People who like to photograph themselves and their friends need a flying camera that goes everywhere in a coat pocket. The product is a foldable mini camera quadcopter. The user unfolds it by hand, switches it on at the craft, flies it by remote or phone and sees a live picture. It flies indoors and in calm, dry weather outdoors, and holds its height by itself. Lights show which end faces the pilot.

Users want to carry spare batteries, change them without tools and charge them outside the craft. They also replace broken propellers at home. A rotor that catches in hair or a curtain must stop by itself. Remote, charger and pouch are separate goods.

It is a cheap product, sold beside toys, so the cost of every piece and every assembly minute matters. The maker supplies components and finished small electronics. It has press, moulding, turning, heading, die-cutting, printing and board-assembly lines and its own toolroom, and buys motors, cells, sensors, castings, springs and fasteners from regular suppliers.

| Need | Target or limit |
|---|---|
| Volume | 200,000 a year |
| Size folded, propellers included | at most 125 x 65 x 35 mm |
| Flying mass with battery | at most 70 g |
| Supply | 3.7 V rechargeable, 14 W on average |
| Flight time | 6 minutes |
| Full thrust, battery half used | at least 1.3 times the weight |
| Lift to be carried at each rotor | 0.3 N |
| Careless push at a rotor, past its open or folded position | 10 N without damage |
| Folding life | 2,000 cycles; stays open and folded by itself |
| Blocked rotor | power off within 0.5 s |
| Picture | 720p, live by WiFi |
| Control range in the open | at least 25 m, 2.4 GHz band |

The designer's answer:

**1. What the limits ask of each rotor**

At the 70 g limit each rotor carries 17.5 g in hover and must reach 70 x 1.3 / 4 = 23 g flat out. The mass target is 61.5 g. With walls thick enough to fill reliably I estimate up to 68 g, so I size the drive for 17 g in hover. The hardest structural load is the careless push, not the lift.

**2. Folding two long arms into one short flank**

The body is 113 x 57 x 30 mm. Four arms turn on vertical hinges at x ±21.7, y ±42.2 mm, with 36.6 mm from hinge to rotor. Open, they are swept 7° outward. The rotor then stands 58 mm from the centreline, and a propeller about 56 mm across passes just outside the flank.

The arms reach 45.9 mm to their tips. Two make 91.8 mm, but the hinges are only 84.4 mm apart.

- Shortening the arms until they fit end to end, with the propeller still outside the flank, costs a quarter of the disc area: (24.2/27.9)² = 0.75.
- Stacking one arm over the other adds 11.3 mm, the height over the bearing bosses. The body becomes 41 mm high, over the limit.
- So they lie side by side. The rear arm folds first, by 107°. The front arm folds by 95° and closes outside it. The gear housings are then 57.4 mm wide overall, the stowed blades about 58 mm.

The front propeller hubs stand 1.4 mm higher, so that their blades stow over the rear ones. The user turns the blades lengthwise first.

**3. A small motor for a large propeller**

The motor is a bought coreless type, 7 x 16 mm, 19,000 rpm/V and 0.47 ohm. It gives 9.55/19,000 = 0.50 mN·m per ampere. I estimate 1.2 mN·m at 14,000 rpm for hover.

- Direct drive would need 1.2/0.50 = 2.4 A and heat the winding with 2.4² x 0.47 = 2.7 W.
- A 9-tooth pinion on a 24-tooth crown gear, 2.67 to 1, brings this to about 1.1 A and 0.6 W. The voltage is 14,000 x 2.67/19,000 + 1.1 x 0.47 = 2.5 V, within the cell's reach.

| At the rotor | Torque | From the motor |
|---|---|---|
| Flat out, 16,800 rpm | 1.6 mN·m | 1.5 A x 0.50 x 2.67 = 2.0, before losses |
| Current limit | 2.2 mN·m | 2 A x 0.50 x 2.67 = 2.7, before losses |

The crown gear turns the drive through 90°, so the motor lies in an arm 9.2 mm thick. The gear sits above the pinion, teeth down. Lift and tooth force both push it against the upper bush, which sets the mesh. The 1.5 mm stainless shaft runs in two flanged, oil-filled bronze bushes. Its surface speed is π x 1.5 mm x 280/s = 1.3 m/s under a tooth force of about 0.6 N, so ball bearings would not repay their cost.

**4. A hinge that stops, holds and passes wires**

Each arm turns on a 3.86 mm post of the lower shell. One 1.7 x 14 mm screw goes up through the post into the cover, so four screws close the body and all four hinges.

- *Stops.* A 10 N push makes 366 N·mm. On a key at 3.8 mm mean radius that is 96 N, over 2.0 x 2.4 mm, or 20 MPa. The shell's stop ribs are 2.2 mm thick.
- *Detent.* A separate spring would be one more piece per arm. A finger moulded on the cover rides over a lobe on the arm's root instead, lifting 0.55 mm. Its 0.25 mm preload exceeds the play in the eye, 0.18 mm at most as drawn, so a new arm is pressed on its stop at both ends. What moulding tolerances and creep leave of that must still be worked out.
- *Leads.* They leave through a window in the root and wind on a sleeve, clear of the post.

Lobe and key are symmetrical, so one pair of arm halves serves all four corners.

**5. A battery between the folded arms**

The folded rear gear housings leave 19.3 mm between them. The battery case is therefore 19.2 mm wide and takes a cell of 16 x 56 x 8 mm, 530 mAh. There is no width for boards beside it, so they lie above. The battery drops out of the belly when two side latches are pinched. They are reached through the arm pockets, so the arms must be open.

The flight time sets the cell's length. A cell 42 mm long holds 400 mAh and would last 5.1 minutes at 14 W with a fifth left at cut-off. Six minutes take 14 W x 0.1 h / (0.8 x 3.7 V) = 473 mAh, and a tenth more for the voltage lost under load, 520 mAh. A thicker cell would raise the body by 2.4 mm, so the cell is longer instead and reaches toward the nose, under the camera board. That costs 4 g in cell and case. It also puts the centre of mass about 2 mm forward, so each front rotor carries some 4% over its share, 17.7 g.

Four motors at 2 A and the electronics draw 8.6 A at most. The cell gives 25 x 0.53 = 13 A. The keyed connector has three pins a pole at 3 A each, 9 A. Outside the craft, the charger uses it too.

**6. Boards, camera and lights**

The flight board carries the controller, inertial sensor, radio, motor drivers and, to hold the height, a barometer under foam; this is to be tested. The camera board in the nose handles WiFi. Each driver has a shunt. The controller holds a motor to 2 A and stops all four after 0.2 s at that limit, which also covers a rotor blocked at speed. Below 2 A x 0.47 ohm = 0.94 V a stalled motor never reaches the limit, so the controller needs a lower one at low throttle. Each motor has a two-way plug rated 2.5 A. The camera is a bought 720p module on a 24-way flex. Two 31 mm wire aerials are a quarter wave at 2.4 GHz.

Milky polycarbonate at the nose spreads the light of two lamp boards. The tail panel and crown strip have no lamps in the model yet. Either a dark tail proves clear enough to the pilot, or it needs lamps too. The nose and tail panels are trapped between the shells and need no screws.

**7. Making**

- *Shells, arms, button, camera block, battery case and lid:* moulded ABS, about 1 mm thick, tall walls with draft.
- *Diffusers and light strip:* moulded polycarbonate.
- *Gears:* pinion in PA6, crown gear in acetal, both moulded to size. Their gates stay off teeth and thrust faces.
- *Propellers:* moulded polypropylene in two hands. Edges are 0.7 mm thick so that they fill.
- *Shafts:* headed from stainless wire, 14.8 and 16.2 mm long, knurled under the gear only.
- *Pads and barometer foam:* die-cut.
- *Boards:* FR4, etched and reflowed.
- *Bought:* motors, bushes, cell, camera, switch, barometer, connectors and 19 tapping screws in two sizes.

**8. Assembly and service**

1. Press pinions on motors, gears on shafts and bushes into arm halves. Close each arm with two screws.
2. Set the arms on their posts. Add lamp boards and diffusers.
3. Lay in both boards and the camera. Cement the camera block to its posts, drive seven screws and plug in the leads.
4. Stake light strip and button into the cover. Set it on and drive the four hinge screws.
5. Stick on the pads and push on the propellers.
6. Solder the cell to its board, weld the battery case shut and click it in.

Propellers lever off. The pads lie beside the hinge screws, so the cover comes off without peeling them. A rear arm then unplugs and lifts out, once the tail panel is off. The front arms stay: the nose panel reaches over their roots, and the camera block, cemented to its posts, holds that panel down.

**9. Check against the brief**

| Target | Verdict |
|---|---|
| 200,000 a year, cheap | moulded and bought pieces suit it; not costed: prices and assembly minutes are still to be worked out |
| Folded size | met: 113 x 58 x 30 mm, limit 125 x 65 x 35 mm |
| 70 g | to be tested: target 61.5 g, estimate up to 68 g |
| 3.7 V, 14 W | voltage met by one 3.7 V cell; mean power to be tested |
| 6 minutes | just met at 14 W by calculation, with a thin margin: 0.8 x 0.53 Ah x 3.7 V / 14 W = 6.7 min with a fifth left at cut-off, and 6.7 / 1.1 = 6.1 min with the voltage lost under load; true power and time down to the cut-off to be tested, and a larger cell or lighter craft needed if they fall short |
| 1.3 times the weight | to be tested: estimate 4 x 24 g / 68 g = 1.4, and 24 / 17.7 = 1.36 at the front rotors |
| 0.3 N lift | to be tested; a propeller blade sees under 5 MPa |
| 10 N push | to be tested: 20 MPa on the key, but up to 38 MPa equivalent stress estimated in the stop rib from shear alone, √3 x 96 N / (2.0 x 2.2 mm²), against about 40 MPa for ABS; its bending must be worked out first |
| 2,000 folds, arms stay put | to be tested on finger and leads; about 0.5 N at the rotor estimated to move an arm |
| Blocked rotor | set to 0.2 s, but not yet covered at low throttle; to be tested |
| 720p live | camera meets it; the link is to be tested |
| 25 m | to be tested |

The weak spots are my own trades. Walls of 1 mm fill well but cost mass and flight time. Blunt 0.7 mm blade edges cost some lift. The stop ribs work close to what ABS bears, and must be thickened before release. The long cell buys its flight time with mass: at 68 g only 2 g are left below the limit, so the finished craft must still be weighed.

design.py (build123d, millimetres) builds the pieces and their assembly, and ends with product, the parts list, where each made piece names the folder of its shop programs. Its other words: bodies: what moves as one, the first standing still; joins: how the copies of a body hold; joints: a tree, each at 0 in the pose drawn; after: joints that move first; holds_by: the pair that keeps a setting, or hand, or load; lifted: off the floor for this move; stops: copies that meet at the end of a range; couples: gears, screws, belts and cables; followers: pushed along until they touch; cables: drawn only; order: each copy with the way it comes from, and how far; show: about six seconds of the product at work; comes_out: pulls right out; limbs: a latch, tab or flap that bends as part of its piece; yearly: how many are made in a year; spec: the ratings, loads, sizes and flows of such a product; drives: what moves each axis; tools: tool points with their payload; balances: it walks, flies, swims or balances; tolerances: datums, sizes and fits that matter, by piece. Part 1 of 2:

FILE: design.py
"""Pocket camera quadcopter with four folding arms. The nose points to -y; left and right are the viewer's."""

from functools import cache
from math import acos, cos, degrees, hypot, pi, radians, sin, tan

from build123d import *


ON = (Align.CENTER, Align.CENTER, Align.MIN)
UNDER = (Align.CENTER, Align.CENTER, Align.MAX)
SIDES = (-1, 1)
WALL = 1
DRAFT = 0.6

# Body in plan: straight flanks, a blunt V at nose and tail
BODY_L, BODY_W, BODY_H = 113, 57, 30
V_ANGLE, NOSE_R, CORNER_R = 26.5, 24, 9
V_APEX = BODY_L / 2 + NOSE_R * (1 / cos(radians(V_ANGLE)) - 1)

# Top cover
SKIRT_Z, EAVES_Z, EAVES_R, COVER_T = 22.2, 24.5, 1.2, 0.9
RELIEF_Y, RELIEF_Z, RELIEF_LAND, RELIEF_RAMP = 34, 23.3, 0.55, 35  # over the pockets the skirt is higher, and bevelled inside, for the propellers' hubs
NOSE_FULLNESS, TAIL_FULLNESS = 3, 4  # how late the crown falls toward each end
SCOOP_Z, SCOOP_SLOPE = 25.8, 38
SCOOP_PLAN = [(14.3, -19), (34, -40), (34, 33.4), (14.3, 23.6)]  # its walls at SCOOP_Z
SCOOP_IN_X, SCOOP_OUT_X = 14, 27.2
SCOOP_FLOOR = [(-34, 28.1, 24.5), (32, 25.7, 24.95)]  # y, and the floor's heights at those two places
PANEL_PLAN = [(14.3, -18.8), (15.8, -20.6), (18.6, -18), (18.6, 16.6), (14.3, 21.6)]
PANEL_SINK, CELL_SINK, CELL_PITCH, CELL_FLATS = 0.2, 0.3, 1.5, 1.15
CELL_COLUMNS = [(15.15, -18, 26), (16.45, -18.75, 25), (17.75, -16.5, 22)]  # x, first y, count
STRIP_TIP_Y, STRIP_TIP_R, STRIP_T = -32.2, 0.85, 1.5
STRIP_FORK, STRIP_NOTCH_Y = (2.4, 29.5), 36
STRIP_WING_FRONT = [(3.2, 32), (8.8, 35.2), (15.5, 38.6)]
STRIP_WING_REAR = [(15.5, 41), (8.8, 40)]
PEG_X, PEG_YS, PEG_D, PEG_HEAD_D, PEG_HEAD_H = 4.2, (-20, 24), 1.4, 2.8, 0.6
LUG_W, LUG_Z = 3.4, 27.3
BUTTON_Y, BUTTON_D, BUTTON_Z, BUTTON_TILT = 48.5, 5.8, 27.3, 12
COLLAR_Z, BUTTON_GAP, BUTTON_FLANGE_D, BUTTON_FLANGE_Z, STEM_D = 24.6, 0.2, 7.4, 23.3, 1.6
LEAF_L, LEAF_W, LEAF_LUG_D = 9, 2, 3.6  # the button hangs on a leaf, whose end is staked to the cover

# Lower shell
BELLY_Z, RIM_Z, RIM_INSET, BELLY_R = 1, 4.8, 0.5, 2
FLOOR_Z = BELLY_Z + WALL
POCKET_Y, BULKHEAD_X, TRAY_X = 36.5, 15.3, 9.5  # side pockets that take the folded arms
BAY_Y, BAY_L, BAY_W, BAY_Z = -2.6, 71.8, 19.6, 12.2
ROOF_VENT_YS, ROOF_VENT = (-8.5, 8.25, 19.95), (14.5, 10)
TIE_YS = (2.4, 14.1)  # ribs across the roof
ARCH_Y, ARCH_L, ARCH_H = 23, 15, 7  # arch in the bay's flanks
NOTCH_Y, NOTCH_L, NOTCH_Z = 6.8, 11.4, 5.4  # the folded rear arm's gear housing lies in it, and rests on the roof's edge
WALL_VENTS = [(-21, 21, 20), (6, 21, 20), (28.9, 13.4, 16.2)]  # y, length, sill: air for the boards, and room for the flight board's ears
CATCH_Y, CATCH_X, CATCH_Z, CATCH_H, CATCH_W = -8, 12.5, 9.5, 2.2, 5.6  # bars that hold the battery's latches
REST_X, REST_T, REST_ZS = 17.2, 1.3, (7.3, 10.6)  # the folded front arm's gear housing rests on it
SEAT_X, SEAT_DEPTH, SEAT_Z = 17, 4.2, 6.5  # ribs in which the diffusers stand
PAD_X, PAD_Y, PAD_D = 16.3, 44.5, 5.6  # beside the wells of the hinge screws

# Diffusers and camera
DIFFUSER_INSET, DIFFUSER_T, DIFFUSER_Z, DIFFUSER_TOP = 1.45, 1, 3.2, 23.2
WRAP_Y, WRAP_Z, RIB_END_X = 43.6, 16.4, 23.5
RIB_Z, RIB_PITCH, RIB_H, RIB_INSET, RIB_START_X, RIB_COUNT = 7.8, 3.3, 1.8, 0.3, 7.3, 4
BLOCK_W, BLOCK_Y, BLOCK_Z = 11.5, -54.5, 8.5
BLOCK_FLANGE_X, BLOCK_FLANGE_Y, BLOCK_BACK_Y = 7, -52.6, -51.5
LENS_Z, LENS_Y, LENS_D, BEZEL_D = 13.1, -55.8, 6, 8.6
CAMERA_W, CAMERA_L = 8, 4
BLOCK_SEAT_W, BLOCK_SEAT_Z = 2.4, 15.5  # posts to which the block is cemented

# Arms: x runs from the hinge to the rotor, z = 0 is the motor's axis and the seam
HINGE_X, HINGE_Y, ARM_Z, SWEEP = 21.7, 42.2, 9.8, 7
FRONT_FOLD, REAR_FOLD = 95, 107  # the rear arm folds first and deeper, and the front arm closes outside it, level with the flank
ARM_L, ARM_R, ARM_EDGE_R, ARM_WALL = 36.6, 4.6, 3, 1.05
HOUSING_R, FLARE_R = 5.7, 30
CUFF_X, CUFF_R, CUFF_EDGE_R = 10.2, 4.8, 2.4
KNUCKLE_R, KNUCKLE_FLARE, KNUCKLE_CORNER_X, KNUCKLE_X, KNUCKLE_TOP = 3.65, 13, 4.8, 5.8, 5.1
VENT_X, VENT_PITCH, VENT_W, VENT_L, VENT_COUNT = 14.2, 2.6, 1.2, 5.6, 6
EAR_X, EAR_R, EAR_TOP = ARM_L + 7.2, 2.1, 2.7
TURRET_R, TURRET_TOP, FOOT_R, FOOT_DEPTH = 2.5, 6, 2.55, 5.3
DRAIN_RADII, DRAIN_W, DRAIN_ANGLE = (2.8, 4.5), 1, 23  # slots under the gear housing, two a side
ARM_SCREW_XS, ARM_SCREW_Z, SPIGOT_D, SPIGOT_H = (8.3, EAR_X), -2.5, 3.1, 1.4
POST_D, POST_TAPER, EYE_PLAY, END_PLAY, SHOULDER_R = 3.86, 0.18, 0.12, 0.12, 2.6
POST_TOP, HEAD_SEAT_Z = ARM_Z + KNUCKLE_TOP - 1, 3.9
EYE_D = POST_D + EYE_PLAY
KEY_RADII, KEY_HALF, KEY_H, STOP_T = (2.8, 4.8), 35, 2.6, 2.2  # stop key under the knuckle, and the shell's stops: 10 N at the rotor press them with 20 MPa, and shear their roots with under 40
KEY_WAY_Z = ARM_Z - CUFF_R - KEY_H - 0.2
CAM_BASE_R, CAM_HALF, CAM_END, CAM_H = 3, 38, 76, 2.7  # detent lobe on the back of the knuckle
FINGER_TIP_R, FINGER_BACK_R, FINGER_PRELOAD, FINGER_Z, FINGER_DRAFT, FINGER_ROOT_R = 3.1, 5.3, 0.25, 11, 0.8, 0.7
FINGER_SIDES = ((25, 1.35, 0.6), (38, 2.1, 3))  # its ramp, and its half widths behind the ramp and at the back: toward the diffuser, and away from it
WIRE_D, SLEEVE_R, WIRE_WINDOW_X, WIRE_WINDOW_H = 0.6, 2.9, 2.4, 2  # the leads leave by the window and wind on the sleeve, clear of the post

# Drive
MOTOR_D, MOTOR_L, MOTOR_SHAFT_D, MOTOR_SHAFT_L, MOTOR_NOSE_D = 7, 16, 1, 5, 2.5
MOTOR_X, MOTOR_NIP = ARM_L - 7, 0.1
CRADLE_XS = [VENT_X + k * VENT_PITCH for k in (0.5, 2.5, 4.5)]
MODULE, PRESSURE_ANGLE, PINION_TEETH, CROWN_TEETH, BACKLASH = 0.3, 20, 9, 24, 0.1
PINION_TIP_R, PINION_ROOT_R, PINION_TOOTH, PINION_L, PINION_X = 1.7, 1.07, 0.5, 2.6, ARM_L - 5.5
CROWN_RADII, CROWN_TIP, CROWN_ROOT, CROWN_BACK = (3.6, 3.95, 4.3), 1.2, 1.85, 2.7
CROWN_RIM_R, CROWN_RIM_H, CROWN_HUB_D, END_FLOAT = 4.34, 0.25, 3.2, 0.12
SHAFT_D, SHAFT_Z, SHAFT_CHAMFER, GEAR_PRESS, PROPELLER_PRESS = 1.5, -5.2, 0.2, 0.06, 0.07
PINION_BORE, BUSH_SEAT_D = 0.95, 2.96
BORE_LIMITS, SEAT_LIMITS, SHAFT_LIMITS = (-0.04, 0.025), (-0.035, 0.035), (-0.025, 0)  # propellers, pinions and bushes hold by their grip alone
BUSH_BORE, BUSH_D, BUSH_L, BUSH_FLANGE_D, BUSH_FLANGE_T, BUSH_CHAMFER = 1.53, 3, 1.5, 4, 0.5, 0.15
BUSH_Z = ARM_R - ARM_WALL
THRUST_Z = BUSH_Z - BUSH_FLANGE_T - 0.02  # the crown lies over the pinion: lift and tooth force both hold it against the upper bush, which sets the mesh
CROWN_HUB_TOP = THRUST_Z + 0.04 - END_FLOAT

# Propeller: x runs along the blade, z = 0 is the hub's top
FRONT_HUB_Z, REAR_HUB_Z = 12.6, 11.2  # the front blades stow over the rear ones
HUB_D, HUB_H, HUB_RECESS_D, HUB_RECESS_H, HUB_BORE_L = 3.8, 4.2, 2.7, 1, 2.6
LEADING_Y, BLADE_EDGE = 3.2, 0.7  # both edges are round, and as thick as the thinnest wall that fills
# Radius; height of the leading edge; place and height of the trailing edge; camber; greatest thickness
BLADE_ROWS = [(0, -1.8, -3.2, -1.8, 0.5, 0.9), (2.8, -1.45, -3.2, -2.4, 0.55, 0.9), (8, -0.95, -6.5, -5.15, 0.75, 0.85), (18, -0.95, -5.05, -4.15, 0.62, 0.8), (28, -0.95, -3.6, -3.2, 0.45, 0.75)]
AEROFOIL = [(0, 0), (0.15, 0.75), (0.35, 1), (0.65, 0.65), (0.85, 0.25), (1, 0)]  # share of the chord, and how far the section swells there
TIP_R, TIP_RAKE, TIP_CORNER_R, HEEL_R = 27.8, 5, 1, 5

# Battery module
CASE_L, CASE_W, CASE_TOP, LID_T = 71.4, 19.2, 10.9, 1.05
CASE_FLOOR_Z = BELLY_Z + LID_T
CELL_L, CELL_W, CELL_T, CELL_Y = 56, 16, 8, -5.9  # long enough for 6 minutes at 14 W with a fifth left
CASE_VENT, CASE_VENT_PITCH, CASE_VENT_COUNT = (11, 3), 6.4, 8  # over the cell's sleeve only: tabs and board are closed in
LATCH_W, LATCH_T, LATCH_GAP, LATCH_TOP = 5, 1.6, 1.1, 11.8
BARB_W, BARB_HOLD = 2, 0.6  # at the latch's free end, which swings furthest
SPRING_L, SPRING_TOP, SPRING_ROOT = 12, 7, 2  # the latch's arm, along the case
PACK_BOARD, PACK_BOARD_Y, PACK_BOARD_Z = (16.6, 10.6), 29.1, 4.6
PIN_PITCH, PIN_COLUMNS, PIN_Y, BLOCKED_WAY = 2.54, 4, 31.5, (1, 0)  # the blocked way keys the connector, for the charger too
PACK_SOCKET, PACK_SOCKET_TAIL = (PIN_COLUMNS * PIN_PITCH + 0.5, 2 * PIN_PITCH, 7.1), 3.2
TAB_X, TAB_W, TAB_REACH = 5.8, 2.4, 5

# Boards
BOARD_T, BOARD_Z = 0.8, 16.4
BOARD_TOP = BOARD_Z + BOARD_T
HEADER_Y = BAY_Y + PIN_Y
FLIGHT_PLAN = [(8.2, -13.5), (8.2, HEADER_Y - 4), (9.3, HEADER_Y - 2.7), (9.3, HEADER_Y + 2.7), (8.2, HEADER_Y + 4), (8.2, 38.2), (14, 38.2), (14, 48.2), (5, 52.7)]
HEADER_SCREWS = [(side * 7.3, HEADER_Y) for side in SIDES]  # one at each end of the battery's header
FLIGHT_SCREWS = [(5.2, -0.3), (-8.8, 46.6), (8.8, 46.6), *HEADER_SCREWS]
CAMERA_PLAN = [(14.6, -46.4), (14.6, -38.2), (8.2, -38.2), (8.2, -14.5)]
CAMERA_SCREWS = [(-5.4, -17.3), (5.4, -36)]
PLUG_PITCH, SOCKET_W, SOCKET_H, SOCKET_OFFSET, PLUG_TOP, PLUG_GRIP = 1.25, 3.2, 4.2, 0.45, 5.2, 0.03
MOTOR_SOCKETS = [(-4.8, -11), (4.8, -11), (-10.8, 41), (10.8, 41)]
LAMP_SOCKETS = [(-12, -42.6), (12, -42.6)]
LINK_SOCKETS = [(-3.6, -0.3), (3.2, -17.2)]
FLEX_SOCKET_Y, FLEX_SOCKET, FLEX_W, FLEX_T, FLEX_Z = -42.9, (16.1, 5.6, 2), 12.5, 0.15, 18
FLEX_END_L, FLEX_END_T, FLEX_GRIP = 3.4, 0.3, 0.14  # the stiffened end, and how far it bends the socket's contacts
BAROMETER_AT, BAROMETER, FOAM_W, FOAM_T, FOAM_R = (4.8, 5.4), (2.5, 2, 0.95), 5, 3, 0.6
LAMP_W, LAMP_H, LAMP_T, LAMP_X, LAMP_Y, LAMP_Z = 7, 11, 1, 10.5, -47, 3.4
SWITCH_W, SWITCH_BODY_H, SWITCH_H, SWITCH_TRAVEL = 6, 3.5, 4.3, 0.25
LAMP_HOLES, WIRE_HOLE_D = [(-1, 4.2), (1, 4.2)], 0.5
RADIO_AERIAL, WIFI_AERIAL, AERIAL_L = (6.4, 25.4), (-6.9, -24.6), 31  # a quarter wave at 2.4 GHz

# Tapping screws: thread, length, head
SMALL_SCREW, LONG_SCREW = (1.4, 4, 2.7), (1.7, 14, 3.2)
SMALL_PILOT, SMALL_CLEAR, LONG_PILOT, LONG_CLEAR = 1.1, 1.6, 1.35, 1.9

# Front left, front right, rear left, rear right: side in x, side in y, fold, the blade's direction as it stands
CORNERS = {"front left": (-1, -1, FRONT_FOLD, -62), "front right": (1, -1, FRONT_FOLD, -113), "rear left": (-1, 1, REAR_FOLD, -127), "rear right": (1, 1, REAR_FOLD, -55)}
HINGES = [(sx * HINGE_X, sy * HINGE_Y) for sx, sy, *_ in CORNERS.values()]


def polar(r, angle):
    return r * cos(radians(angle)), r * sin(radians(angle))


def heading(sx, sy, angle):
    """A direction at the front right corner, mirrored to the corner on the sides sx, sy."""
    return (-sy * angle if sx > 0 else 180 + sy * angle) % 360


def corner_place(sx, sy, angle):
    """At a hinge, with x in that direction."""
    return Location((sx * HINGE_X, sy * HINGE_Y), heading(sx, sy, angle))


def both_sides(points):
    return points + [(-x, y) for x, y in reversed(points)]


def plan(inset):
    """The body's outline, so much inside the cover's."""
    half, apex = BODY_W / 2 - inset, V_APEX - inset / cos(radians(V_ANGLE))
    corner = apex - half * tan(radians(V_ANGLE))
    with BuildSketch() as outline:
        Polygon((0, -apex), (half, -corner), (half, corner), (0, apex), (-half, corner), (-half, -corner), align=None)
        fillet([v for v in outline.vertices() if abs(v.X) > 1], CORNER_R - inset)
        fillet([v for v in outline.vertices() if abs(v.X) < 1], NOSE_R - inset)
    return outline.sketch


def band(outer, inner, z0, z1):
    """A wall that follows the body's outline."""
    with BuildPart() as wall:
        with BuildSketch(Plane.XY.offset(z0)):
            add(plan(outer))
            add(plan(inner), mode=Mode.SUBTRACT)
        extrude(amount=z1 - z0)
    return wall.part


def diffuser_seat():
    return band(DIFFUSER_INSET - 0.05, DIFFUSER_INSET + DIFFUSER_T + 0.1, DIFFUSER_Z, DIFFUSER_TOP + 0.1)


def v_y(x, inset):
    """How far from the middle the V's straight flank lies at x."""
    return V_APEX - abs(x) * tan(radians(V_ANGLE)) - inset / cos(radians(V_ANGLE))


# ---------------------------------------------------------------- top cover


def crown_z(x, y):
    """Height of the cover's top: a parabola across, falling to the eaves at nose and tail."""
    end = V_APEX - hypot(x * tan(radians(V_ANGLE)), V_APEX - BODY_L / 2)
    along = 1 - (abs(y) / end) ** (NOSE_FULLNESS if y < 0 else TAIL_FULLNESS)
    return EAVES_Z + (BODY_H - EAVES_Z) * (1 - (2 * x / BODY_W) ** 2) * along


@cache
def crown(drop, reach=1):
    """All that lies under the cover's top, lowered by drop."""
    xs = [(BODY_W / 2 + reach) * i / 6 for i in range(-6, 7)]
    ys = [(BODY_L / 2 + reach) * j / 8 for j in range(-8, 9)]
    top = Face.make_surface_from_array_of_points([[(x, y, crown_z(x, y) - drop) for x in xs] for y in ys], tol=0.01)
    return Solid.extrude(top, (0, 0, -40))


def over_scoop_floor(drop):
    """All that lies over the right scoop's floor, which twists from deep at the rear to a shallow crease at the front."""
    with BuildPart() as over:
        for y, z, out_z in SCOOP_FLOOR:
            slope = (out_z - z) / (SCOOP_OUT_X - SCOOP_IN_X)
            with BuildSketch(Plane.XZ.offset(-y)):
                Polygon(*[(x, z - drop + slope * (x - SCOOP_IN_X)) for x in (8, 30)], (30, 34), (8, 34), align=None)
        loft(ruled=True)
    return over.part


def scoop(grow):
    """The right scoop, grown all round."""
    rise = BODY_H + 1 - SCOOP_Z
    with BuildPart() as hollow:
        with BuildSketch(Plane.XY.offset(SCOOP_Z + rise)) as rim:
            Polygon(*SCOOP_PLAN, align=None)
            fillet(rim.vertices(), 2.2)
            offset(amount=rise * tan(radians(SCOOP_SLOPE)) + grow / cos(radians(SCOOP_SLOPE)))
        extrude(amount=-rise - 2.6, taper=SCOOP_SLOPE)
        add(over_scoop_floor(grow), mode=Mode.INTERSECT)
    return hollow.part


def panel(drop, grow=0):
    """The right honeycomb panel, down to drop under the scoop's floor."""
    with BuildPart() as sunk:
        with BuildSketch(Plane.XY.offset(SKIRT_Z)):
            Polygon(*PANEL_PLAN, align=None)
            if grow:
                offset(amount=grow)
        extrude(amount=BODY_H - SKIRT_Z)
        add(over_scoop_floor(drop), mode=Mode.INTERSECT)
    return sunk.part


def honeycomb():
    with BuildPart() as cells:
        with BuildSketch(Plane.XY.offset(SKIRT_Z)):
            with Locations(*[(x, y + k * CELL_PITCH) for x, y, count in CELL_COLUMNS for k in range(count)]):
                RegularPolygon(CELL_FLATS / 2, 6, major_radius=False)
        extrude(amount=BODY_H - SKIRT_Z)
        add(over_scoop_floor(PANEL_SINK + CELL_SINK), mode=Mode.INTERSECT)
        add(panel(PANEL_SINK))
    return cells.part


def pair(right):
    return [right, right.mirror(Plane.YZ)]


def cover_room(depth):
    """The room under the cover, so far below its outer face."""
    with BuildPart() as room:
        extrude(Pos(Z=SKIRT_Z - 1) * plan(depth * WALL / COVER_T), BODY_H - SKIRT_Z + 2, taper=1)
        add(crown(depth), mode=Mode.INTERSECT)
        add(pair(scoop(depth)), mode=Mode.SUBTRACT)
        add(pair(panel(depth + PANEL_SINK + CELL_SINK, depth / 2)), mode=Mode.SUBTRACT)
    return room.part


def strip_plan(grow):
    tip_y = STRIP_TIP_Y + STRIP_TIP_R
    with BuildSketch() as tee:
        with BuildLine():
            stem = Line((STRIP_TIP_R, tip_y), STRIP_FORK)
            TangentArc(STRIP_FORK, STRIP_WING_FRONT[0], tangent=stem % 1)
            ThreePointArc(*STRIP_WING_FRONT)
            Line(STRIP_WING_FRONT[-1], STRIP_WING_REAR[0])
            ThreePointArc(*STRIP_WING_REAR, (0, STRIP_NOTCH_Y))
            mirror(about=Plane.YZ)
            ThreePointArc((STRIP_TIP_R, tip_y), (0, STRIP_TIP_Y), (-STRIP_TIP_R, tip_y))
        make_face()
        if grow:
            offset(amount=grow)
    return tee.sketch


STRIP_PEGS = [(side * PEG_X, y) for y in PEG_YS for side in SIDES]
PEGS = [(x, y, LUG_Z) for x, y in STRIP_PEGS] + [(0, BUTTON_Y - LEAF_L, BUTTON_FLANGE_Z)]  # place, and the height of the staked head


def finger_angle(fold):
    """Half way along the path of the arm's lobe."""
    return 180 + fold / 2 - SWEEP


def finger_section(fold, hand):
    """The nose is so wide that, open or folded, a ramp is sprung against the lobe's corner and presses the arm on its stop."""
    (lobe_x, lobe_y), flanks = polar(KNUCKLE_R, fold / 2 - CAM_HALF), []
    for way, (ramp, front, back) in zip((hand, -hand), FINGER_SIDES):
        slope = tan(radians(ramp))
        nose = lobe_y - (lobe_x - FINGER_PRELOAD - FINGER_TIP_R) / slope
        flanks.append([(FINGER_TIP_R, way * nose), (FINGER_TIP_R + (front - nose) * slope, way * front), (FINGER_BACK_R, way * back)])
    return (flanks[1] + flanks[0][::-1])[::hand]


def finger(fold, hand):
    """A detent finger, hanging from the cover; its nose points at the hinge's axis."""
    with BuildPart() as spring:
        with BuildSketch(Plane.XY.offset(FINGER_Z)):
            Polygon(*finger_section(fold, hand), align=None)
        extrude(amount=BODY_H - FINGER_Z, taper=-FINGER_DRAFT)
        chamfer(spring.faces().sort_by(Axis.Z)[0].edges(), 0.3)
    return spring.part


def finger_roots(edges):
    """Those of the cover's edges along which the fingers meet its underside."""
    fingers = [corner_place(sx, sy, finger_angle(fold)) * finger(fold, -sx * sy) for sx, sy, fold, _ in CORNERS.values()]
    high = [edge for edge in edges if all(end.Z > DIFFUSER_TOP for end in edge.vertices())]
    return [edge for edge in high if any(spring.is_inside(edge.center(), 0.01) for spring in fingers)]


def cover_boss():
    """Goes into the arm's eye and onto the post; three ribs keep the arm down."""
    with BuildPart() as boss:
        with BuildSketch(Plane.XY.offset(POST_TOP)):
            Circle((POST_D - POST_TAPER) / 2)
        extrude(amount=BODY_H - POST_TOP, taper=-DRAFT)
        chamfer(boss.edges().sort_by(Axis.Z)[0], 0.3)
        with BuildSketch(Plane.XY.offset(ARM_Z + KNUCKLE_TOP + END_PLAY)):
            with PolarLocations(2, 3, 180):
                Rectangle(1.5, WALL)
        extrude(amount=BODY_H - POST_TOP, taper=-DRAFT)
        with Locations((0, 0, POST_TOP)):
            Cone(LONG_PILOT / 2 + 0.03, LONG_PILOT / 2 - 0.08, 10.3, align=ON, mode=Mode.SUBTRACT)
    return boss.part


def cover_fittings():
    """What hangs under the cover."""
    with BuildPart() as fittings:
        for sx, sy, fold, _ in CORNERS.values():
            with Locations(corner_place(sx, sy, finger_angle(fold))):
                add([cover_boss(), finger(fold, -sx * sy)])
        with BuildSketch(Plane.XY.offset(SKIRT_Z - 1)):  # teeth behind the diffusers and the camera block
            with Locations(*[(sx * 12, sy * v_y(12, 3.7)) for sx in SIDES for sy in SIDES]):
                Rectangle(WALL, 2)
            with Locations(*[(side * (BLOCK_FLANGE_X - WALL), BLOCK_BACK_Y + 1.1) for side in SIDES]):
                Rectangle(WALL, 2)
        extrude(amount=BODY_H - SKIRT_Z, taper=-DRAFT)
        with BuildSketch(Plane.XY.offset(DIFFUSER_TOP + 0.1)):  # ribs over them
            with Locations(*[(sx * 12, sy * v_y(12, 1.9)) for sx in SIDES for sy in SIDES]):
                Rectangle(WALL - 0.05, 2.6)
            with Locations(*[(side * (BLOCK_W / 2 - WALL / 2), BLOCK_Y + 1) for side in SIDES]):
                Rectangle(WALL, 2.6)
        extrude(amount=3)
        with Locations((0, BUTTON_Y, COLLAR_Z)):  # the button's collar
            Cylinder(BUTTON_D / 2 + BUTTON_GAP + WALL, 5, align=ON)
        with BuildSketch(Plane((0, BUTTON_Y - LEAF_L, BUTTON_FLANGE_Z + WALL))):  # seat for the end of its leaf
            with PolarLocations(0, 2, 0, 180):
                Rectangle(LEAF_LUG_D, WALL)
        extrude(amount=5, taper=-DRAFT)
        with Locations(*PEGS):  # pegs, heat-staked under the strip's lugs and the leaf
            Cylinder(PEG_D / 2, 5, align=ON)
            Cylinder(PEG_HEAD_D / 2, PEG_HEAD_H, align=UNDER)
        add(crown(COVER_T / 2), mode=Mode.INTERSECT)
    return fittings.part


def skirt_relief(grow=0):
    """What the right skirt gives up, so that the hubs pass under it."""
    edge, top, run = BODY_W / 2 - RELIEF_LAND, RELIEF_Z + grow, WALL - RELIEF_LAND + 0.3
    with BuildPart() as relief:
        with BuildSketch(Plane.XZ):
            Polygon((BODY_W, SKIRT_Z - 1), (BODY_W, top), (edge, top), (edge - run, top + run * tan(radians(RELIEF_RAMP))), (edge - run, SKIRT_Z - 1), align=None)
        extrude(amount=BODY_L / 2, both=True)
        with BuildSketch(Plane.YZ):
            Polygon(*both_sides([(RELIEF_Y + grow + 4, RELIEF_Z - 3), (RELIEF_Y + grow - 4, RELIEF_Z + 1)]), align=None)
        extrude(amount=BODY_W, mode=Mode.INTERSECT)
    return relief.part


@cache
def make_top_cover():
    with BuildPart() as cover:
        extrude(Pos(Z=SKIRT_Z) * plan(0), BODY_H - SKIRT_Z + 1, taper=2)
        add(crown(0), mode=Mode.INTERSECT)
        fillet(cover.faces().sort_by(Axis.Z)[-1].edges(), EAVES_R)
        fillet(cover.faces().sort_by(Axis.Z)[0].edges(), 0.35)
        add(pair(scoop(0)), mode=Mode.SUBTRACT)
        add(cover_room(COVER_T), mode=Mode.SUBTRACT)
        add(pair(skirt_relief()), mode=Mode.SUBTRACT)
        add(cover_fittings())
        fillet(finger_roots(cover.edges()), FINGER_ROOT_R)
        extrude(Pos(Z=COLLAR_Z) * strip_plan(0.1), BODY_H, mode=Mode.SUBTRACT)
        with Locations((0, BUTTON_Y, COLLAR_Z)):
            Cylinder(BUTTON_D / 2 + BUTTON_GAP, 6, align=ON, mode=Mode.SUBTRACT)
            Cone(BUTTON_D / 2 + BUTTON_GAP + 0.3, BUTTON_D / 2 + BUTTON_GAP - 0.1, 0.4, align=ON, mode=Mode.SUBTRACT)
        add(pair(honeycomb()), mode=Mode.SUBTRACT)
    return cover.part


def make_light_strip():
    with BuildPart() as lugs:
        with BuildSketch(Plane.XY.offset(LUG_Z)):
            with Locations(*[(0, y) for y in PEG_YS]):
                SlotCenterToCenter(2 * PEG_X, LUG_W)
            with Locations(*STRIP_PEGS):
                Circle(PEG_D / 2 + 0.05, mode=Mode.SUBTRACT)
        extrude(amount=3)
        add(crown(COVER_T), mode=Mode.INTERSECT)
    with BuildPart() as strip:
        extrude(Pos(Z=SKIRT_Z) * strip_plan(0), BODY_H)
        add(crown(0), mode=Mode.INTERSECT)
        add(crown(STRIP_T), mode=Mode.SUBTRACT)
        add(lugs.part)
    return strip.part


def make_button():
    with BuildPart() as button:
        with BuildSketch(Plane.XY.offset(BUTTON_FLANGE_Z)) as leaf:
            Circle(BUTTON_FLANGE_D / 2)
            Rectangle(LEAF_W, LEAF_L, align=(Align.CENTER, Align.MAX))
            with Locations((0, -LEAF_L)):
                Circle(LEAF_LUG_D / 2)
                Circle(PEG_D / 2 + 0.05, mode=Mode.SUBTRACT)
            fillet([v for v in leaf.vertices() if abs(abs(v.X) - LEAF_W / 2) < 0.01], 0.5)
        extrude(amount=WALL)
        with Locations((0, 0, BUTTON_FLANGE_Z)):
            Cone(BUTTON_D / 2, BUTTON_D / 2 - 0.07, 6, align=ON)
        split(bisect_by=Plane.XY.offset(BUTTON_Z).rotated((-BUTTON_TILT, 0, 0)), keep=Keep.BOTTOM)
        fillet(button.faces().sort_by(Axis.Z)[-1].edges(), 0.4)
        with Locations((0, 0, BUTTON_FLANGE_Z)):
            Cone(BUTTON_D / 2 - WALL, BUTTON_D / 2 - WALL - 0.05, 2.3, align=ON, mode=Mode.SUBTRACT)
        with Locations((0, 0, BOARD_TOP + SWITCH_H)):  # stem onto the switch
            Cone(STEM_D / 2, STEM_D / 2 + 0.08, 4.6, align=ON)
    return button.part


# ---------------------------------------------------------------- nose and tail


def arm_gaps():
    """Where the diffuser's lower part gives way to the arms' knuckles."""
    start = Vector(HINGE_X, -HINGE_Y) + Vector(polar(KNUCKLE_R + 0.2, -90 - KNUCKLE_FLARE - SWEEP))
    flank = lambda x: start.Y - (x - start.X) * tan(radians(KNUCKLE_FLARE + SWEEP))
    with BuildPart() as gap:
        with BuildSketch(Plane.XY.offset(-BODY_H)):
            Polygon((19, flank(19)), (RIB_END_X, flank(RIB_END_X)), (RIB_END_X, flank(RIB_END_X) - 1), (BODY_W, flank(RIB_END_X) - 1), (BODY_W, -20), (19, -20), align=None)
        extrude(amount=BODY_H + WRAP_Z)
    return pair(gap.part)


def diffuser():
    """Ribbed panel round the nose; the top rib wraps over the arms."""
    with BuildPart() as rib:
        add(band(RIB_INSET, DIFFUSER_INSET + DIFFUSER_T / 2, -RIB_H / 2, RIB_H / 2))
        fillet([e for f in rib.faces().filter_by(Plane.XY) for e in f.outer_wire().edges()], 0.7)
        with BuildSketch(Plane.XY.offset(-RIB_H)):
            Polygon((RIB_START_X - 0.4, -52), (RIB_START_X + 1.2, -58), (30, -58), (30, -WRAP_Y), (RIB_START_X - 0.4, -WRAP_Y), align=None)
        extrude(amount=2 * RIB_H, mode=Mode.INTERSECT)
    with BuildPart() as pane:
        add(band(DIFFUSER_INSET, DIFFUSER_INSET + DIFFUSER_T, DIFFUSER_Z, DIFFUSER_TOP))
        split(bisect_by=Plane.XZ.offset(WRAP_Y), keep=Keep.TOP)
        with Locations(*[(0, 0, RIB_Z + k * RIB_PITCH) for k in range(RIB_COUNT)]):
            add(pair(rib.part))
        add(arm_gaps(), mode=Mode.SUBTRACT)
    return pane.part


def make_nose_diffuser():
    with BuildPart() as pane:
        add(diffuser())
        with Locations((0, BLOCK_Y, BLOCK_Z)):
            Box(BLOCK_W + 0.2, 6, BODY_H, align=ON, mode=Mode.SUBTRACT)
    return pane.part


def make_tail_diffuser():
    with BuildPart() as pane:
        add(diffuser())
    return pane.part


def make_camera_block():
    face, high = Plane.XZ.offset(-BLOCK_Y), DIFFUSER_TOP - BLOCK_Z
    mid, ledge_z = BLOCK_Z + high / 2, LENS_Z + CAMERA_W / 2 + 0.05
    with BuildPart() as block:
        with BuildSketch(face):
            with Locations((0, mid)):
                RectangleRounded(BLOCK_W, high, 0.3)
        extrude(amount=BLOCK_Y - BLOCK_FLANGE_Y)
        with BuildSketch(Plane.XZ.offset(-BLOCK_FLANGE_Y)):  # flanges behind the diffuser
            with Locations((0, mid)):
                Rectangle(2 * BLOCK_FLANGE_X, high)
        extrude(amount=BLOCK_FLANGE_Y - BLOCK_BACK_Y)
        with BuildSketch(face.offset(-WALL)):  # socket for the camera, and a recess over it
            with Locations((0, ledge_z)):
                Rectangle(CAMERA_W + 0.1, high, align=(Align.CENTER, Align.MAX))
            with Locations((0, (ledge_z + DIFFUSER_TOP) / 2)):
                Rectangle(CAMERA_W + 1, DIFFUSER_TOP - ledge_z - 2.2)
        extrude(amount=-3, mode=Mode.SUBTRACT)
        with BuildSketch(face):
            with Locations((0, LENS_Z)):
                Circle(BEZEL_D / 2)
        extrude(amount=BLOCK_Y - LENS_Y, taper=15)
        fillet(block.faces().sort_by(Axis.Y)[0].edges(), 0.7)
        with Locations(Plane.XZ.offset(-LENS_Y)):
            with Locations((0, LENS_Z)):
                Hole(LENS_D / 2 + 0.05, 3)
    return block.part


def make_camera_module():
    """Lens barrel and holder on the sensor; z = 0 is the barrel's front, and it looks along +z."""
    barrel = BLOCK_Y + WALL - LENS_Y
    with BuildPart() as camera:
        Cylinder(LENS_D / 2, barrel, align=UNDER)
        chamfer(camera.edges().sort_by(Axis.Z)[-1], 0.15)
        with Locations((0, 0, -barrel)):
            Box(CAMERA_W, CAMERA_W, CAMERA_L, align=UNDER)
        Cone(1.7, 2.6, 0.5, align=UNDER, mode=Mode.SUBTRACT)
        Cylinder(1.6, 1.2, align=UNDER, mode=Mode.SUBTRACT)
    return camera.part


def make_camera_lens():
    with BuildPart() as lens:
        with BuildSketch(Plane.XZ):
            with BuildLine():
                Polyline((0, -0.15), (0, -1.2), (1.6, -1.2), (1.6, -0.6))
                TangentArc((0, -0.15), (1.6, -0.6), tangent=(1, 0))
            make_face()
        revolve(axis=Axis.Z)
    return lens.part


# ---------------------------------------------------------------- lower shell


def dishes(depth, top):
    """The nose and tail plates, so far inside their outer face."""
    with BuildPart() as dish:
        extrude(Pos(Z=BELLY_Z + depth) * plan(RIM_INSET + depth), top - BELLY_Z - depth)
        fillet(dish.faces().sort_by(Axis.Z)[0].edges(), BELLY_R - depth)
        Box(BODY_W + 2, 2 * (POCKET_Y + depth), BODY_H, align=ON, mode=Mode.SUBTRACT)
    return dish.part


def bay(grow):
    """The battery's room, grown all round; it is open below."""
    with BuildPart() as room:
        with BuildSketch(Plane.XY.offset(BELLY_Z)):
            with Locations((0, BAY_Y)):
                RectangleRounded(BAY_W + 2 * grow, BAY_L + 2 * grow, 0.8 + grow)
        extrude(amount=BAY_Z + grow - BELLY_Z, taper=DRAFT)
    return room.part


def latch_room(grow, top):
    with BuildPart() as room:
        with BuildSketch(Plane.XY.offset(BELLY_Z)):
            with Locations((0, CATCH_Y)):
                Rectangle(2 * (CATCH_X + grow) + 0.16, CATCH_W + 2 * grow)
        extrude(amount=top - BELLY_Z, taper=DRAFT)
    return room.part


def notches():
    """In the bay's flanks, for the rear arms' gear housings."""
    with BuildPart() as notch:
        with BuildSketch(Plane.YZ.offset(TRAY_X - WALL / 4)):
            with Locations((NOTCH_Y, NOTCH_Z)):
                Trapezoid(NOTCH_L, BOARD_Z - NOTCH_Z, 97, align=(Align.CENTER, Align.MIN))
        extrude(amount=3 * WALL)
    return pair(notch.part)


def arm_rests():
    """A bracket behind each catch bar takes a squeeze on the folded front arm."""
    (low, high), root = REST_ZS, BAY_W / 2 + WALL / 3
    with BuildPart() as rest:
        with BuildSketch(Plane.XZ.offset(-CATCH_Y - CATCH_W / 2 - 0.05)):
            Polygon((root, BELLY_Z), (CATCH_X + WALL + 0.15, BELLY_Z), (CATCH_X + WALL + 0.3, low - 3), (REST_X, low), (REST_X - 0.05, high), (root, high), align=None)
        extrude(amount=-REST_T)
        draft(rest.faces().filter_by(Plane.XZ), Plane.XY.offset(BELLY_Z), DRAFT)
    return pair(rest.part)


def tray_walls():
    """Two walls up to the cover: along the boards, and across the ends of the arms' pockets."""
    lean = (BODY_H - 2 - BELLY_Z) * tan(radians(DRAFT))
    x0, x1, y0, y1 = TRAY_X - WALL - lean, TRAY_X + lean, POCKET_Y - 0.1, POCKET_Y + WALL + 2 * lean - 0.1
    with BuildPart() as walls:
        with BuildSketch(Plane.XY.offset(BELLY_Z)):
            Polygon((x0, -y1), (BULKHEAD_X, -y1), (BULKHEAD_X, -y0), (x1, -y0), (x1, y0), (BULKHEAD_X, y0), (BULKHEAD_X, y1), (x0, y1), align=None)
        extrude(amount=BODY_H - BELLY_Z)
        draft(walls.faces().filter_by(Plane.XY, reverse=True), Plane.XY.offset(BELLY_Z), DRAFT)
        add(crown(STRIP_T + 0.15), mode=Mode.INTERSECT)
        with BuildSketch(Plane.YZ):
            for y, length, sill in WALL_VENTS:
                with Locations((y, sill)):
                    Trapezoid(length, BODY_H - sill, 100, align=(Align.CENTER, Align.MIN))
        extrude(amount=BULKHEAD_X, mode=Mode.SUBTRACT)
    return pair(walls.part)


def arches():
    """Through the bay's flanks: one for air, and one under the catch bars for the latches' arms and the fingers."""
    start, end = CATCH_Y - SPRING_L - SPRING_ROOT - 0.4, CATCH_Y + CATCH_W / 2 + 0.02
    with BuildSketch(Plane.YZ) as openings:
        with Locations((ARCH_Y, BELLY_Z)):
            Trapezoid(ARCH_L, ARCH_H, 75, align=(Align.CENTER, Align.MIN))
        fillet(openings.vertices().group_by(Axis.Y)[-1], 1.5)
        Polygon((start - 0.5, BELLY_Z), (end + 0.1, BELLY_Z), (end, CATCH_Z - CATCH_H), (start, CATCH_Z - CATCH_H), align=None)
    return openings.sketch


def hinge_post():
    with BuildPart() as post:
        with Locations((0, 0, BELLY_Z)):
            Cone(SHOULDER_R + 0.05, SHOULDER_R, ARM_Z - CUFF_R - BELLY_Z, align=ON)
        with Locations((0, 0, RIM_Z)):
            Cone(POST_D / 2, (POST_D - POST_TAPER) / 2, POST_TOP - RIM_Z, align=ON)
        chamfer(post.edges().sort_by(Axis.Z)[-1], 0.3)
    return post.part


def key_ends(fold):
    """The directions of the key's two faces: the one that leads when the arm is open, and the other when it is folded."""
    return -SWEEP - KEY_HALF, fold - SWEEP + KEY_HALF


def stop_ribs(sx, sy, fold):
    """Each stands square to the key's path, and runs from the post's shoulder to the rim."""
    with BuildSketch() as ribs:
        for angle, side in zip(key_ends(fold), SIDES):
            with Locations(corner_place(sx, sy, angle)):
                with Locations((0, -sx * sy * side * STOP_T / 2)):
                    Rectangle(2 * KEY_RADII[1], STOP_T, align=(Align.MIN, Align.CENTER))
    return ribs.sketch


def key_ways():
    """Between its two stops, the rim is lowered for each arm's key."""
    with BuildPart() as ways:
        for sx, sy, fold, _ in CORNERS.values():
            start = heading(sx, sy, key_ends(fold)[sx * sy > 0])
            with BuildSketch(Plane((sx * HINGE_X, sy * HINGE_Y, KEY_WAY_Z))):
                add(sector(SHOULDER_R + 0.1, 2 * KEY_RADII[1], start, start + fold + 2 * KEY_HALF))
            extrude(amount=KEY_H + 0.2)
    return ways.part


def make_lower_shell():
    lamp_posts = [(side * (LAMP_X + end * (LAMP_W / 2 + 0.2)), LAMP_Y - LAMP_T / 2) for side in SIDES for end in SIDES]
    with BuildPart() as ribs:
        with BuildSketch(Plane.XY.offset(BELLY_Z)):
            with Locations(*[(sx * SEAT_X, sy * v_y(SEAT_X, SEAT_DEPTH / 2)) for sx in SIDES for sy in SIDES], (0, BODY_L / 2 - SEAT_DEPTH / 2)):
                Rectangle(WALL + 0.1, SEAT_DEPTH)
        extrude(amount=SEAT_Z - BELLY_Z, taper=DRAFT)
        with BuildSketch(Plane.XY.offset(BELLY_Z)):  # behind the camera block's flanges
            with Locations(*[(side * (BLOCK_FLANGE_X - 0.4), BLOCK_BACK_Y + 0.05) for side in SIDES]):
                Rectangle(WALL + 0.2, 3.6, align=(Align.CENTER, Align.MIN))
        extrude(amount=LENS_Z - 2 - BELLY_Z, taper=DRAFT)
        with BuildSketch(Plane.XY.offset(BELLY_Z)):
            with Locations(*[(side * (BLOCK_FLANGE_X + 0.4 - BLOCK_SEAT_W / 2), BLOCK_BACK_Y - 0.05) for side in SIDES]):
                Rectangle(BLOCK_SEAT_W, WALL + 0.4, align=(Align.CENTER, Align.MIN))
        extrude(amount=BLOCK_SEAT_Z - BELLY_Z, taper=DRAFT)
        with BuildSketch(Plane.XY.offset(BELLY_Z)):  # grooved posts for the lamp boards
            with Locations(*lamp_posts):
                Rectangle(1.7, LAMP_T + 2 * WALL + 0.2)
        extrude(amount=LAMP_Z + 3 - BELLY_Z, taper=DRAFT)
        with Locations(*[(side * LAMP_X, LAMP_Y - LAMP_T / 2, LAMP_Z) for side in SIDES]):
            Box(LAMP_W + 0.2, LAMP_T + 0.1, LAMP_H, align=ON, mode=Mode.SUBTRACT)
        add(diffuser_seat(), mode=Mode.SUBTRACT)
        add(band(-1, DIFFUSER_INSET, RIM_Z - 0.1, BODY_H), mode=Mode.SUBTRACT)
        for sx, sy, fold, _ in CORNERS.values():
            extrude(Pos(Z=BELLY_Z) * stop_ribs(sx, sy, fold), RIM_Z - BELLY_Z, dir=(0, 0, 1))
        add(dishes(WALL / 2, BODY_H), mode=Mode.INTERSECT)
    with BuildPart() as shell:
        add(dishes(0, RIM_Z))
        add([dishes(WALL, RIM_Z + 1), key_ways()], mode=Mode.SUBTRACT)
        with Locations((0, 0, BELLY_Z)):
            Box(2 * TRAY_X, 2 * POCKET_Y + 2, WALL, align=ON)
        with Locations((0, 0, FLOOR_Z)):
            Box(2 * TRAY_X, 2 * POCKET_Y + 4, RIM_Z, align=ON, mode=Mode.SUBTRACT)
        add([bay(WALL), latch_room(WALL, CATCH_Z)])
        add(notches(), mode=Mode.SUBTRACT)
        add(tray_walls() + arm_rests())
        with Locations(*HINGES):
            add(hinge_post())
        add(ribs.part)
        for x, y in FLIGHT_SCREWS + CAMERA_SCREWS:  # bosses for the boards
            with BuildSketch(Plane.XY.offset(BOARD_Z)):
                with Locations((x, y)):
                    Circle(SMALL_PILOT / 2 + WALL)
            extrude(amount=FLOOR_Z - 0.3 - BOARD_Z, taper=-DRAFT)
        with BuildSketch(Plane.XY.offset(BOARD_Z - 0.2)):  # ribs that tie the walls together, and bosses to them
            with Locations(*[(0, y) for y in TIE_YS]):
                Rectangle(2 * TRAY_X - WALL, WALL)
            with Locations(CAMERA_SCREWS[-1]):
                Rectangle(TRAY_X - WALL / 2 - CAMERA_SCREWS[-1][0], WALL, align=(Align.MIN, Align.CENTER))
            with Locations(*[(side * (TRAY_X - 1.3), HEADER_Y) for side in SIDES]):
                Rectangle(1.6, 2.6)
        extrude(amount=FLOOR_Z - BOARD_Z, taper=-DRAFT)
        add([bay(0), latch_room(0, BAY_Z)], mode=Mode.SUBTRACT)
        extrude(arches(), BODY_W, both=True, mode=Mode.SUBTRACT)
        with BuildSketch(Plane.XY.offset(BAY_Z)):
            with Locations(*[(0, y) for y in ROOF_VENT_YS]):
                RectangleRounded(*ROOF_VENT, 1.5)
            with Locations((0, HEADER_Y)):
                RectangleRounded(PACK_SOCKET[0] + 0.7, PACK_SOCKET[1] + 0.7, 0.4)
        extrude(amount=WALL, mode=Mode.SUBTRACT)
        with Locations(*[(x, y, BOARD_Z) for x, y in FLIGHT_SCREWS + CAMERA_SCREWS]):
            Hole(SMALL_PILOT / 2, 3.8)
        with Locations(*[(x, y, BELLY_Z) for x, y in HINGES]):
            Cylinder(LONG_SCREW[2] / 2 + 0.1, HEAD_SEAT_Z - BELLY_Z, align=ON, mode=Mode.SUBTRACT)
            Cone(LONG_CLEAR / 2 + 0.1, LONG_CLEAR / 2 - 0.03, POST_TOP - BELLY_Z, align=ON, mode=Mode.SUBTRACT)
    return shell.part


def make_landing_pad():
    with BuildPart() as pad:
        Cylinder(PAD_D / 2, BELLY_Z, align=ON)
    return pad.part


# ---------------------------------------------------------------- arm


def beam(depth):
    """Half the motor tube and gear housing, so far inside its outer face."""
    with BuildPart() as tube:
        with BuildSketch() as outline:
            with Locations((KNUCKLE_CORNER_X - 1, 0)):
                Rectangle(ARM_L - KNUCKLE_CORNER_X + 1, 2 * (ARM_R - depth), align=(Align.MIN, Align.CENTER))
            with Locations((ARM_L, 0)):
                Circle(HOUSING_R - depth)
            fillet([v for v in outline.vertices() if v.X > CUFF_X and abs(v.Y) > 1], FLARE_R + depth)
        extrude(amount=ARM_R - depth)
        fillet([e for e in tube.edges().group_by(Axis.Z)[-1] if e.center().X > KNUCKLE_CORNER_X], ARM_EDGE_R - depth)
    return tube.part


def knuckle(depth, high):
    r = KNUCKLE_R - depth
    start, x = polar(r, 90 + KNUCKLE_FLARE), KNUCKLE_CORNER_X - depth * 0.8
    corner = (x, start[1] + (x - start[0]) * tan(radians(KNUCKLE_FLARE)))
    with BuildPart() as root:
        with BuildSketch() as outline:
            with BuildLine():
                ThreePointArc(start, (-r, 0), (start[0], -start[1]))
                Line((start[0], -start[1]), (x, -corner[1]))
                ThreePointArc((x, -corner[1]), (KNUCKLE_X - depth, 0), corner)
                Line(corner, start)
            make_face()
            fillet(outline.vertices().group_by(Axis.X)[-1], 0.6)
        extrude(amount=high - depth)
        draft(root.faces().filter_by(Plane.XY, reverse=True), Plane.XY, DRAFT)
        if not depth:
            fillet(root.edges().group_by(Axis.Z)[-1], 0.4)
    return root.part


def sector(r0, r1, a0, a1):
    with BuildSketch() as fan:
        with BuildLine():
            CenterArc((0, 0), r0, a0, a1 - a0)
            CenterArc((0, 0), r1, a0, a1 - a0)
            Line(polar(r0, a0), polar(r1, a0))
            Line(polar(r0, a1), polar(r1, a1))
        make_face()
    return fan.sketch


def arm_half(knuckle_high, hollow_root):
    """What both halves share; it opens toward -z."""
    with BuildPart() as ribs:  # cradle ribs and the bulkheads at the motor's ends
        for x, bore in [(x, MOTOR_D - MOTOR_NIP) for x in CRADLE_XS] + [(MOTOR_X + 0.07 + ARM_WALL / 2, MOTOR_NOSE_D + 0.3), (MOTOR_X - MOTOR_L - 0.07 - ARM_WALL / 2, MOTOR_D - 1.8)]:
            with BuildSketch():
                with Locations((x, 0)):
                    Rectangle(ARM_WALL, 2 * HOUSING_R)
            extrude(amount=ARM_R, taper=-DRAFT)
            with Locations(Plane.YZ.offset(x)):
                Cylinder(bore / 2, 2 * WALL, mode=Mode.SUBTRACT)
    with BuildPart() as room:
        add([beam(ARM_WALL), knuckle(ARM_WALL, CUFF_R)])
        if not hollow_root:
            split(bisect_by=Plane((EYE_D / 2 + WALL, 0, 0), z_dir=(1, 0, -tan(radians(DRAFT)))))
        add(ribs.part, mode=Mode.SUBTRACT)
    with BuildPart() as half:
        with Locations((KNUCKLE_CORNER_X - 0.3, 0)):
            Box(CUFF_X - KNUCKLE_CORNER_X + 0.3, 2 * CUFF_R, CUFF_R - 0.01, align=(Align.MIN, Align.CENTER, Align.MIN))
        fillet(half.edges().filter_by(Axis.X).group_by(Axis.Z)[-1], CUFF_EDGE_R)
        add([beam(0), knuckle(0, knuckle_high)])
        add(room.part, mode=Mode.SUBTRACT)
        with BuildSketch(Plane.XY.offset(ARM_R / 2)):
            with Locations(*[(VENT_X + k * VENT_PITCH, 0) for k in range(VENT_COUNT)]):
                SlotOverall(VENT_L, VENT_W, rotation=90)
        extrude(amount=ARM_R, mode=Mode.SUBTRACT)
    return half.part


def ear_plan():
    with BuildSketch() as ear:
        with Locations((EAR_X, 0)):
            Circle(EAR_R)
            Rectangle(EAR_X - ARM_L - HOUSING_R + 0.7, 2 * EAR_R - 0.4, align=(Align.MAX, Align.CENTER))
    return ear.sketch


def ear_step(grow):
    """Where the seam steps down at the ear, to locate the halves."""
    with BuildSketch() as step:
        with Locations((EAR_X, 0)):
            Circle(1.4 + grow)
        with Locations((EAR_X - 0.9 - grow, 0)):
            Rectangle(3 * EAR_R, 3 * EAR_R, align=(Align.MIN, Align.CENTER))
    return step.sketch

def cam_reliefs():
    """The detent's lobe is what these leave standing."""
    with BuildPart() as reliefs:
        with BuildSketch():
            add(sector(CAM_BASE_R, KNUCKLE_R + 1, 180 + CAM_HALF, 180 + CAM_END))
        extrude(amount=KNUCKLE_TOP + 0.1)
        draft(reliefs.faces().filter_by(Plane.XY, reverse=True), Plane.XY, -DRAFT)
        mirror(about=Plane.XZ)
        with BuildSketch(Plane.XY.offset(CAM_H)):
            add(sector(CAM_BASE_R, KNUCKLE_R + 1, 180 - CAM_HALF - 2, 180 + CAM_HALF + 2))
        extrude(amount=KNUCKLE_TOP - CAM_H + 0.1)
    return reliefs.part


def lead_grip(gap):
    """A rib from the screw boss to both walls. Those of the two halves nip the motor's leads between them."""
    inside = ARM_R - ARM_WALL + 0.2
    with BuildPart() as rib:
        with BuildSketch(Plane((ARM_SCREW_XS[0], 0, gap))):
            Rectangle(ARM_WALL, 2 * inside)
        extrude(amount=inside - gap, taper=-DRAFT)
    return rib.part


def wire_window(grow=0):
    """Round the back of the lower knuckle."""
    with BuildPart() as window:
        with Locations((WIRE_WINDOW_X + grow, 0)):
            Box(WIRE_WINDOW_X + KNUCKLE_R + 1, 3 * KNUCKLE_R, WIRE_WINDOW_H + grow, align=(Align.MAX, Align.CENTER, Align.MAX))
    return window.part


def make_arm_top():
    with BuildPart() as top:
        add(arm_half(KNUCKLE_TOP, False))
        with BuildSketch(Plane.XZ):  # turret for the upper bush
            with BuildLine():
                Polyline((ARM_L + TURRET_R + 0.7, ARM_R - 0.3), (ARM_L + TURRET_R + 0.7, ARM_R - 0.5), (ARM_L, ARM_R - 0.5), (ARM_L, TURRET_TOP), (ARM_L + TURRET_R - 0.3, TURRET_TOP), (ARM_L + TURRET_R - 0.05, TURRET_TOP - 0.25), (ARM_L + TURRET_R, ARM_R + 0.5), close=True)
            make_face()
        revolve(axis=Axis((ARM_L, 0, 0), (0, 0, 1)))
        extrude(ear_plan(), ARM_WALL)
        with Locations((EAR_X, 0)):
            Cone(1.65, 1.55, EAR_TOP, align=ON)
        with Locations((ARM_SCREW_XS[0], 0)):  # boss and spigot
            Cone(SPIGOT_D / 2, SPIGOT_D / 2 + 0.05, ARM_R - 0.5, align=ON)
            Cone(SPIGOT_D / 2 - 0.03, SPIGOT_D / 2, SPIGOT_H, align=UNDER)
        add(lead_grip(0))
        chamfer(top.edges().sort_by(Axis.Z)[0], 0.2)
        extrude(ear_plan() & ear_step(0), -SPIGOT_H)
        with Locations(*[(x, 0, -SPIGOT_H) for x in ARM_SCREW_XS]):
            Cone(SMALL_PILOT / 2 + 0.02, SMALL_PILOT / 2 - 0.02, 3.45, align=ON, mode=Mode.SUBTRACT)
        add(cam_reliefs(), mode=Mode.SUBTRACT)
        Cone(EYE_D / 2 - 0.02, (EYE_D - POST_TAPER) / 2 - 0.01, KNUCKLE_TOP, align=ON, mode=Mode.SUBTRACT)
        with Locations((0, 0, KNUCKLE_TOP)):
            Cone(EYE_D / 2 - 0.15, EYE_D / 2 + 0.2, 0.35, align=UNDER, mode=Mode.SUBTRACT)
        with Locations((ARM_L, 0)):
            Hole(BUSH_SEAT_D / 2)
    return top.part


def make_arm_bottom():
    with BuildPart() as bottom:
        add(arm_half(CUFF_R, True).mirror(Plane.XY))
        with Locations((ARM_L, 0, 0.4 - ARM_R)):  # foot for the lower bush
            Cone(FOOT_R - 0.2, FOOT_R, FOOT_DEPTH - ARM_R + 0.4, align=UNDER)
        extrude(ear_plan(), ARM_SCREW_Z)
        add(lead_grip(2 * WIRE_D - 0.1).mirror(Plane.XY))
        with Locations((ARM_SCREW_XS[0], 0)):
            Cone(SPIGOT_D / 2 + ARM_WALL + 0.05, SPIGOT_D / 2 + ARM_WALL, ARM_R - 0.4, align=UNDER)
            Hole(SPIGOT_D / 2 + 0.04, SPIGOT_H)
        extrude(ear_step(0.04), -SPIGOT_H, mode=Mode.SUBTRACT)
        with BuildSketch(Plane.XY.offset(0.5 - CUFF_R)):  # the stop key
            add(sector(*KEY_RADII, -KEY_HALF, KEY_HALF))
        extrude(amount=-KEY_H - 0.5)
        with Locations((0, 0, -WIRE_WINDOW_H)):  # floor that takes the key's load to the post
            add(knuckle(ARM_WALL / 2, CUFF_R - WIRE_WINDOW_H).mirror(Plane.XY))
        with Locations(*[(x, 0) for x in ARM_SCREW_XS]):
            Hole(SMALL_CLEAR / 2)
            with Locations((0, 0, ARM_SCREW_Z)):
                Cylinder(SMALL_SCREW[2] / 2 + 0.08, 3, align=UNDER, mode=Mode.SUBTRACT)
        add(wire_window(), mode=Mode.SUBTRACT)
        Cone(SLEEVE_R + 0.03, SLEEVE_R, WIRE_WINDOW_H, align=UNDER)
        with Locations((0, 0, -CUFF_R)):
            Cone(EYE_D / 2, (EYE_D - POST_TAPER / 2) / 2, CUFF_R, align=ON, mode=Mode.SUBTRACT)
            Cone(EYE_D / 2 + 0.2, EYE_D / 2 - 0.1, 0.3, align=ON, mode=Mode.SUBTRACT)
        with BuildSketch(Plane.XY.offset(-ARM_R / 2)):
            with Locations(*[Location((ARM_L, 0), 90 * side + end * DRAIN_ANGLE) for side in SIDES for end in SIDES]):
                with Locations((sum(DRAIN_RADII) / 2, 0)):
                    SlotOverall(DRAIN_RADII[1] - DRAIN_RADII[0], DRAIN_W)
        extrude(amount=-ARM_R, mode=Mode.SUBTRACT)
        with Locations((ARM_L, 0)):
            Hole(BUSH_SEAT_D / 2)
    return bottom.part


# ---------------------------------------------------------------- drive


def make_motor_can():
    with BuildPart() as can:
        Cylinder(MOTOR_D / 2, MOTOR_L, align=UNDER)
        fillet(can.edges().group_by(Axis.Z)[-1], 0.4)
        Cylinder(MOTOR_NOSE_D / 2, 0.5, align=ON)
        with Locations((0, 0, -MOTOR_L)):
            Cylinder(MOTOR_D / 2 - 0.5, 0.4, align=ON, mode=Mode.SUBTRACT)
        with Locations((0, 0, 0.5)):
            Hole(MOTOR_SHAFT_D / 2 + 0.03, MOTOR_L - 1.5)
    return can.part


def make_motor_shaft():
    with BuildPart() as shaft:
        with Locations((0, 0, MOTOR_SHAFT_L)):
            Cylinder(MOTOR_SHAFT_D / 2, MOTOR_SHAFT_L + MOTOR_L - 3, align=UNDER)
        chamfer(shaft.edges().group_by(Axis.Z)[-1], 0.1)
    return shaft.part


PITCH_R = MODULE * PINION_TEETH / 2
BASE_R = PITCH_R * cos(radians(PRESSURE_ANGLE))


def half_tooth(r):
    """Half the angle that a pinion tooth takes up at the radius r, in radians; radial under the base circle."""
    involute = lambda at: tan(acos(BASE_R / at)) - acos(BASE_R / at)
    return PINION_TOOTH / 2 / PITCH_R + involute(PITCH_R) - involute(max(r, BASE_R))


def make_pinion():
    radii = [BASE_R + (PINION_TIP_R - BASE_R) * k / 4 for k in range(5)]
    with BuildSketch() as tooth:
        with BuildLine():
            flank = [polar(r, degrees(half_tooth(r))) for r in radii]
            Spline(*flank)
            Line(polar(PINION_ROOT_R - 0.1, degrees(half_tooth(0))), flank[0])
            mirror(about=Plane.XZ)
            for x, y in (flank[-1], polar(PINION_ROOT_R - 0.1, degrees(half_tooth(0)))):
                Line((x, y), (x, -y))
        make_face()
    with BuildPart() as pinion:
        with BuildSketch():
            Circle(PINION_ROOT_R)
            with PolarLocations(0, PINION_TEETH):
                add(tooth.sketch)
        extrude(amount=PINION_L)
        with Locations(Plane.XY.rotated((180, 0, 0))):
            CounterSinkHole(PINION_BORE / 2, MOTOR_SHAFT_D / 2 + 0.1, None, 90)
    return pinion.part


def crown_tooth():
    """At each radius the tooth is the rack that rolls on the pinion there."""
    with BuildPart() as tooth:
        for radius in CROWN_RADII:
            rolling, pitch = radius * PINION_TEETH / CROWN_TEETH, 2 * pi * radius / CROWN_TEETH
            thick = pitch - 2 * rolling * half_tooth(rolling) - BACKLASH
            half = lambda depth: min(thick / 2 + (depth - rolling) * tan(acos(BASE_R / rolling)), pitch / 2 - 0.04)
            with BuildSketch(Plane.YZ.offset(radius)):
                Polygon(*both_sides([(half(CROWN_ROOT), -CROWN_ROOT - 0.1), (half(CROWN_ROOT), -CROWN_ROOT), (half(CROWN_TIP), -CROWN_TIP)]), align=None)
        loft()
    return tooth.part


def make_crown_gear():
    """z = 0 is the pinion's axis, and the teeth point at it; the short end of the hub is the thrust face."""
    hub, top = CROWN_HUB_D / 2, CROWN_HUB_TOP
    with BuildPart() as gear:
        with BuildSketch(Plane.XZ):
            Polygon((0, -THRUST_Z), (hub - 0.2, -THRUST_Z), (hub, -CROWN_BACK), (CROWN_RADII[0], -CROWN_BACK), (CROWN_RIM_R, -CROWN_ROOT - CROWN_RIM_H), (CROWN_RIM_R, -CROWN_ROOT),
                    (hub, -CROWN_ROOT), (hub - 0.06, top), (0, top), align=None)
        revolve(axis=Axis.Z)
        with PolarLocations(0, CROWN_TEETH, 180 / CROWN_TEETH):
            add(crown_tooth())
        with Locations((0, 0, top)):
            CounterSinkHole((SHAFT_D - GEAR_PRESS) / 2, SHAFT_D / 2 + 0.15, None, 90)
    return gear.part


def shaft_length(hub_z):
    return hub_z - HUB_H + HUB_BORE_L - SHAFT_Z
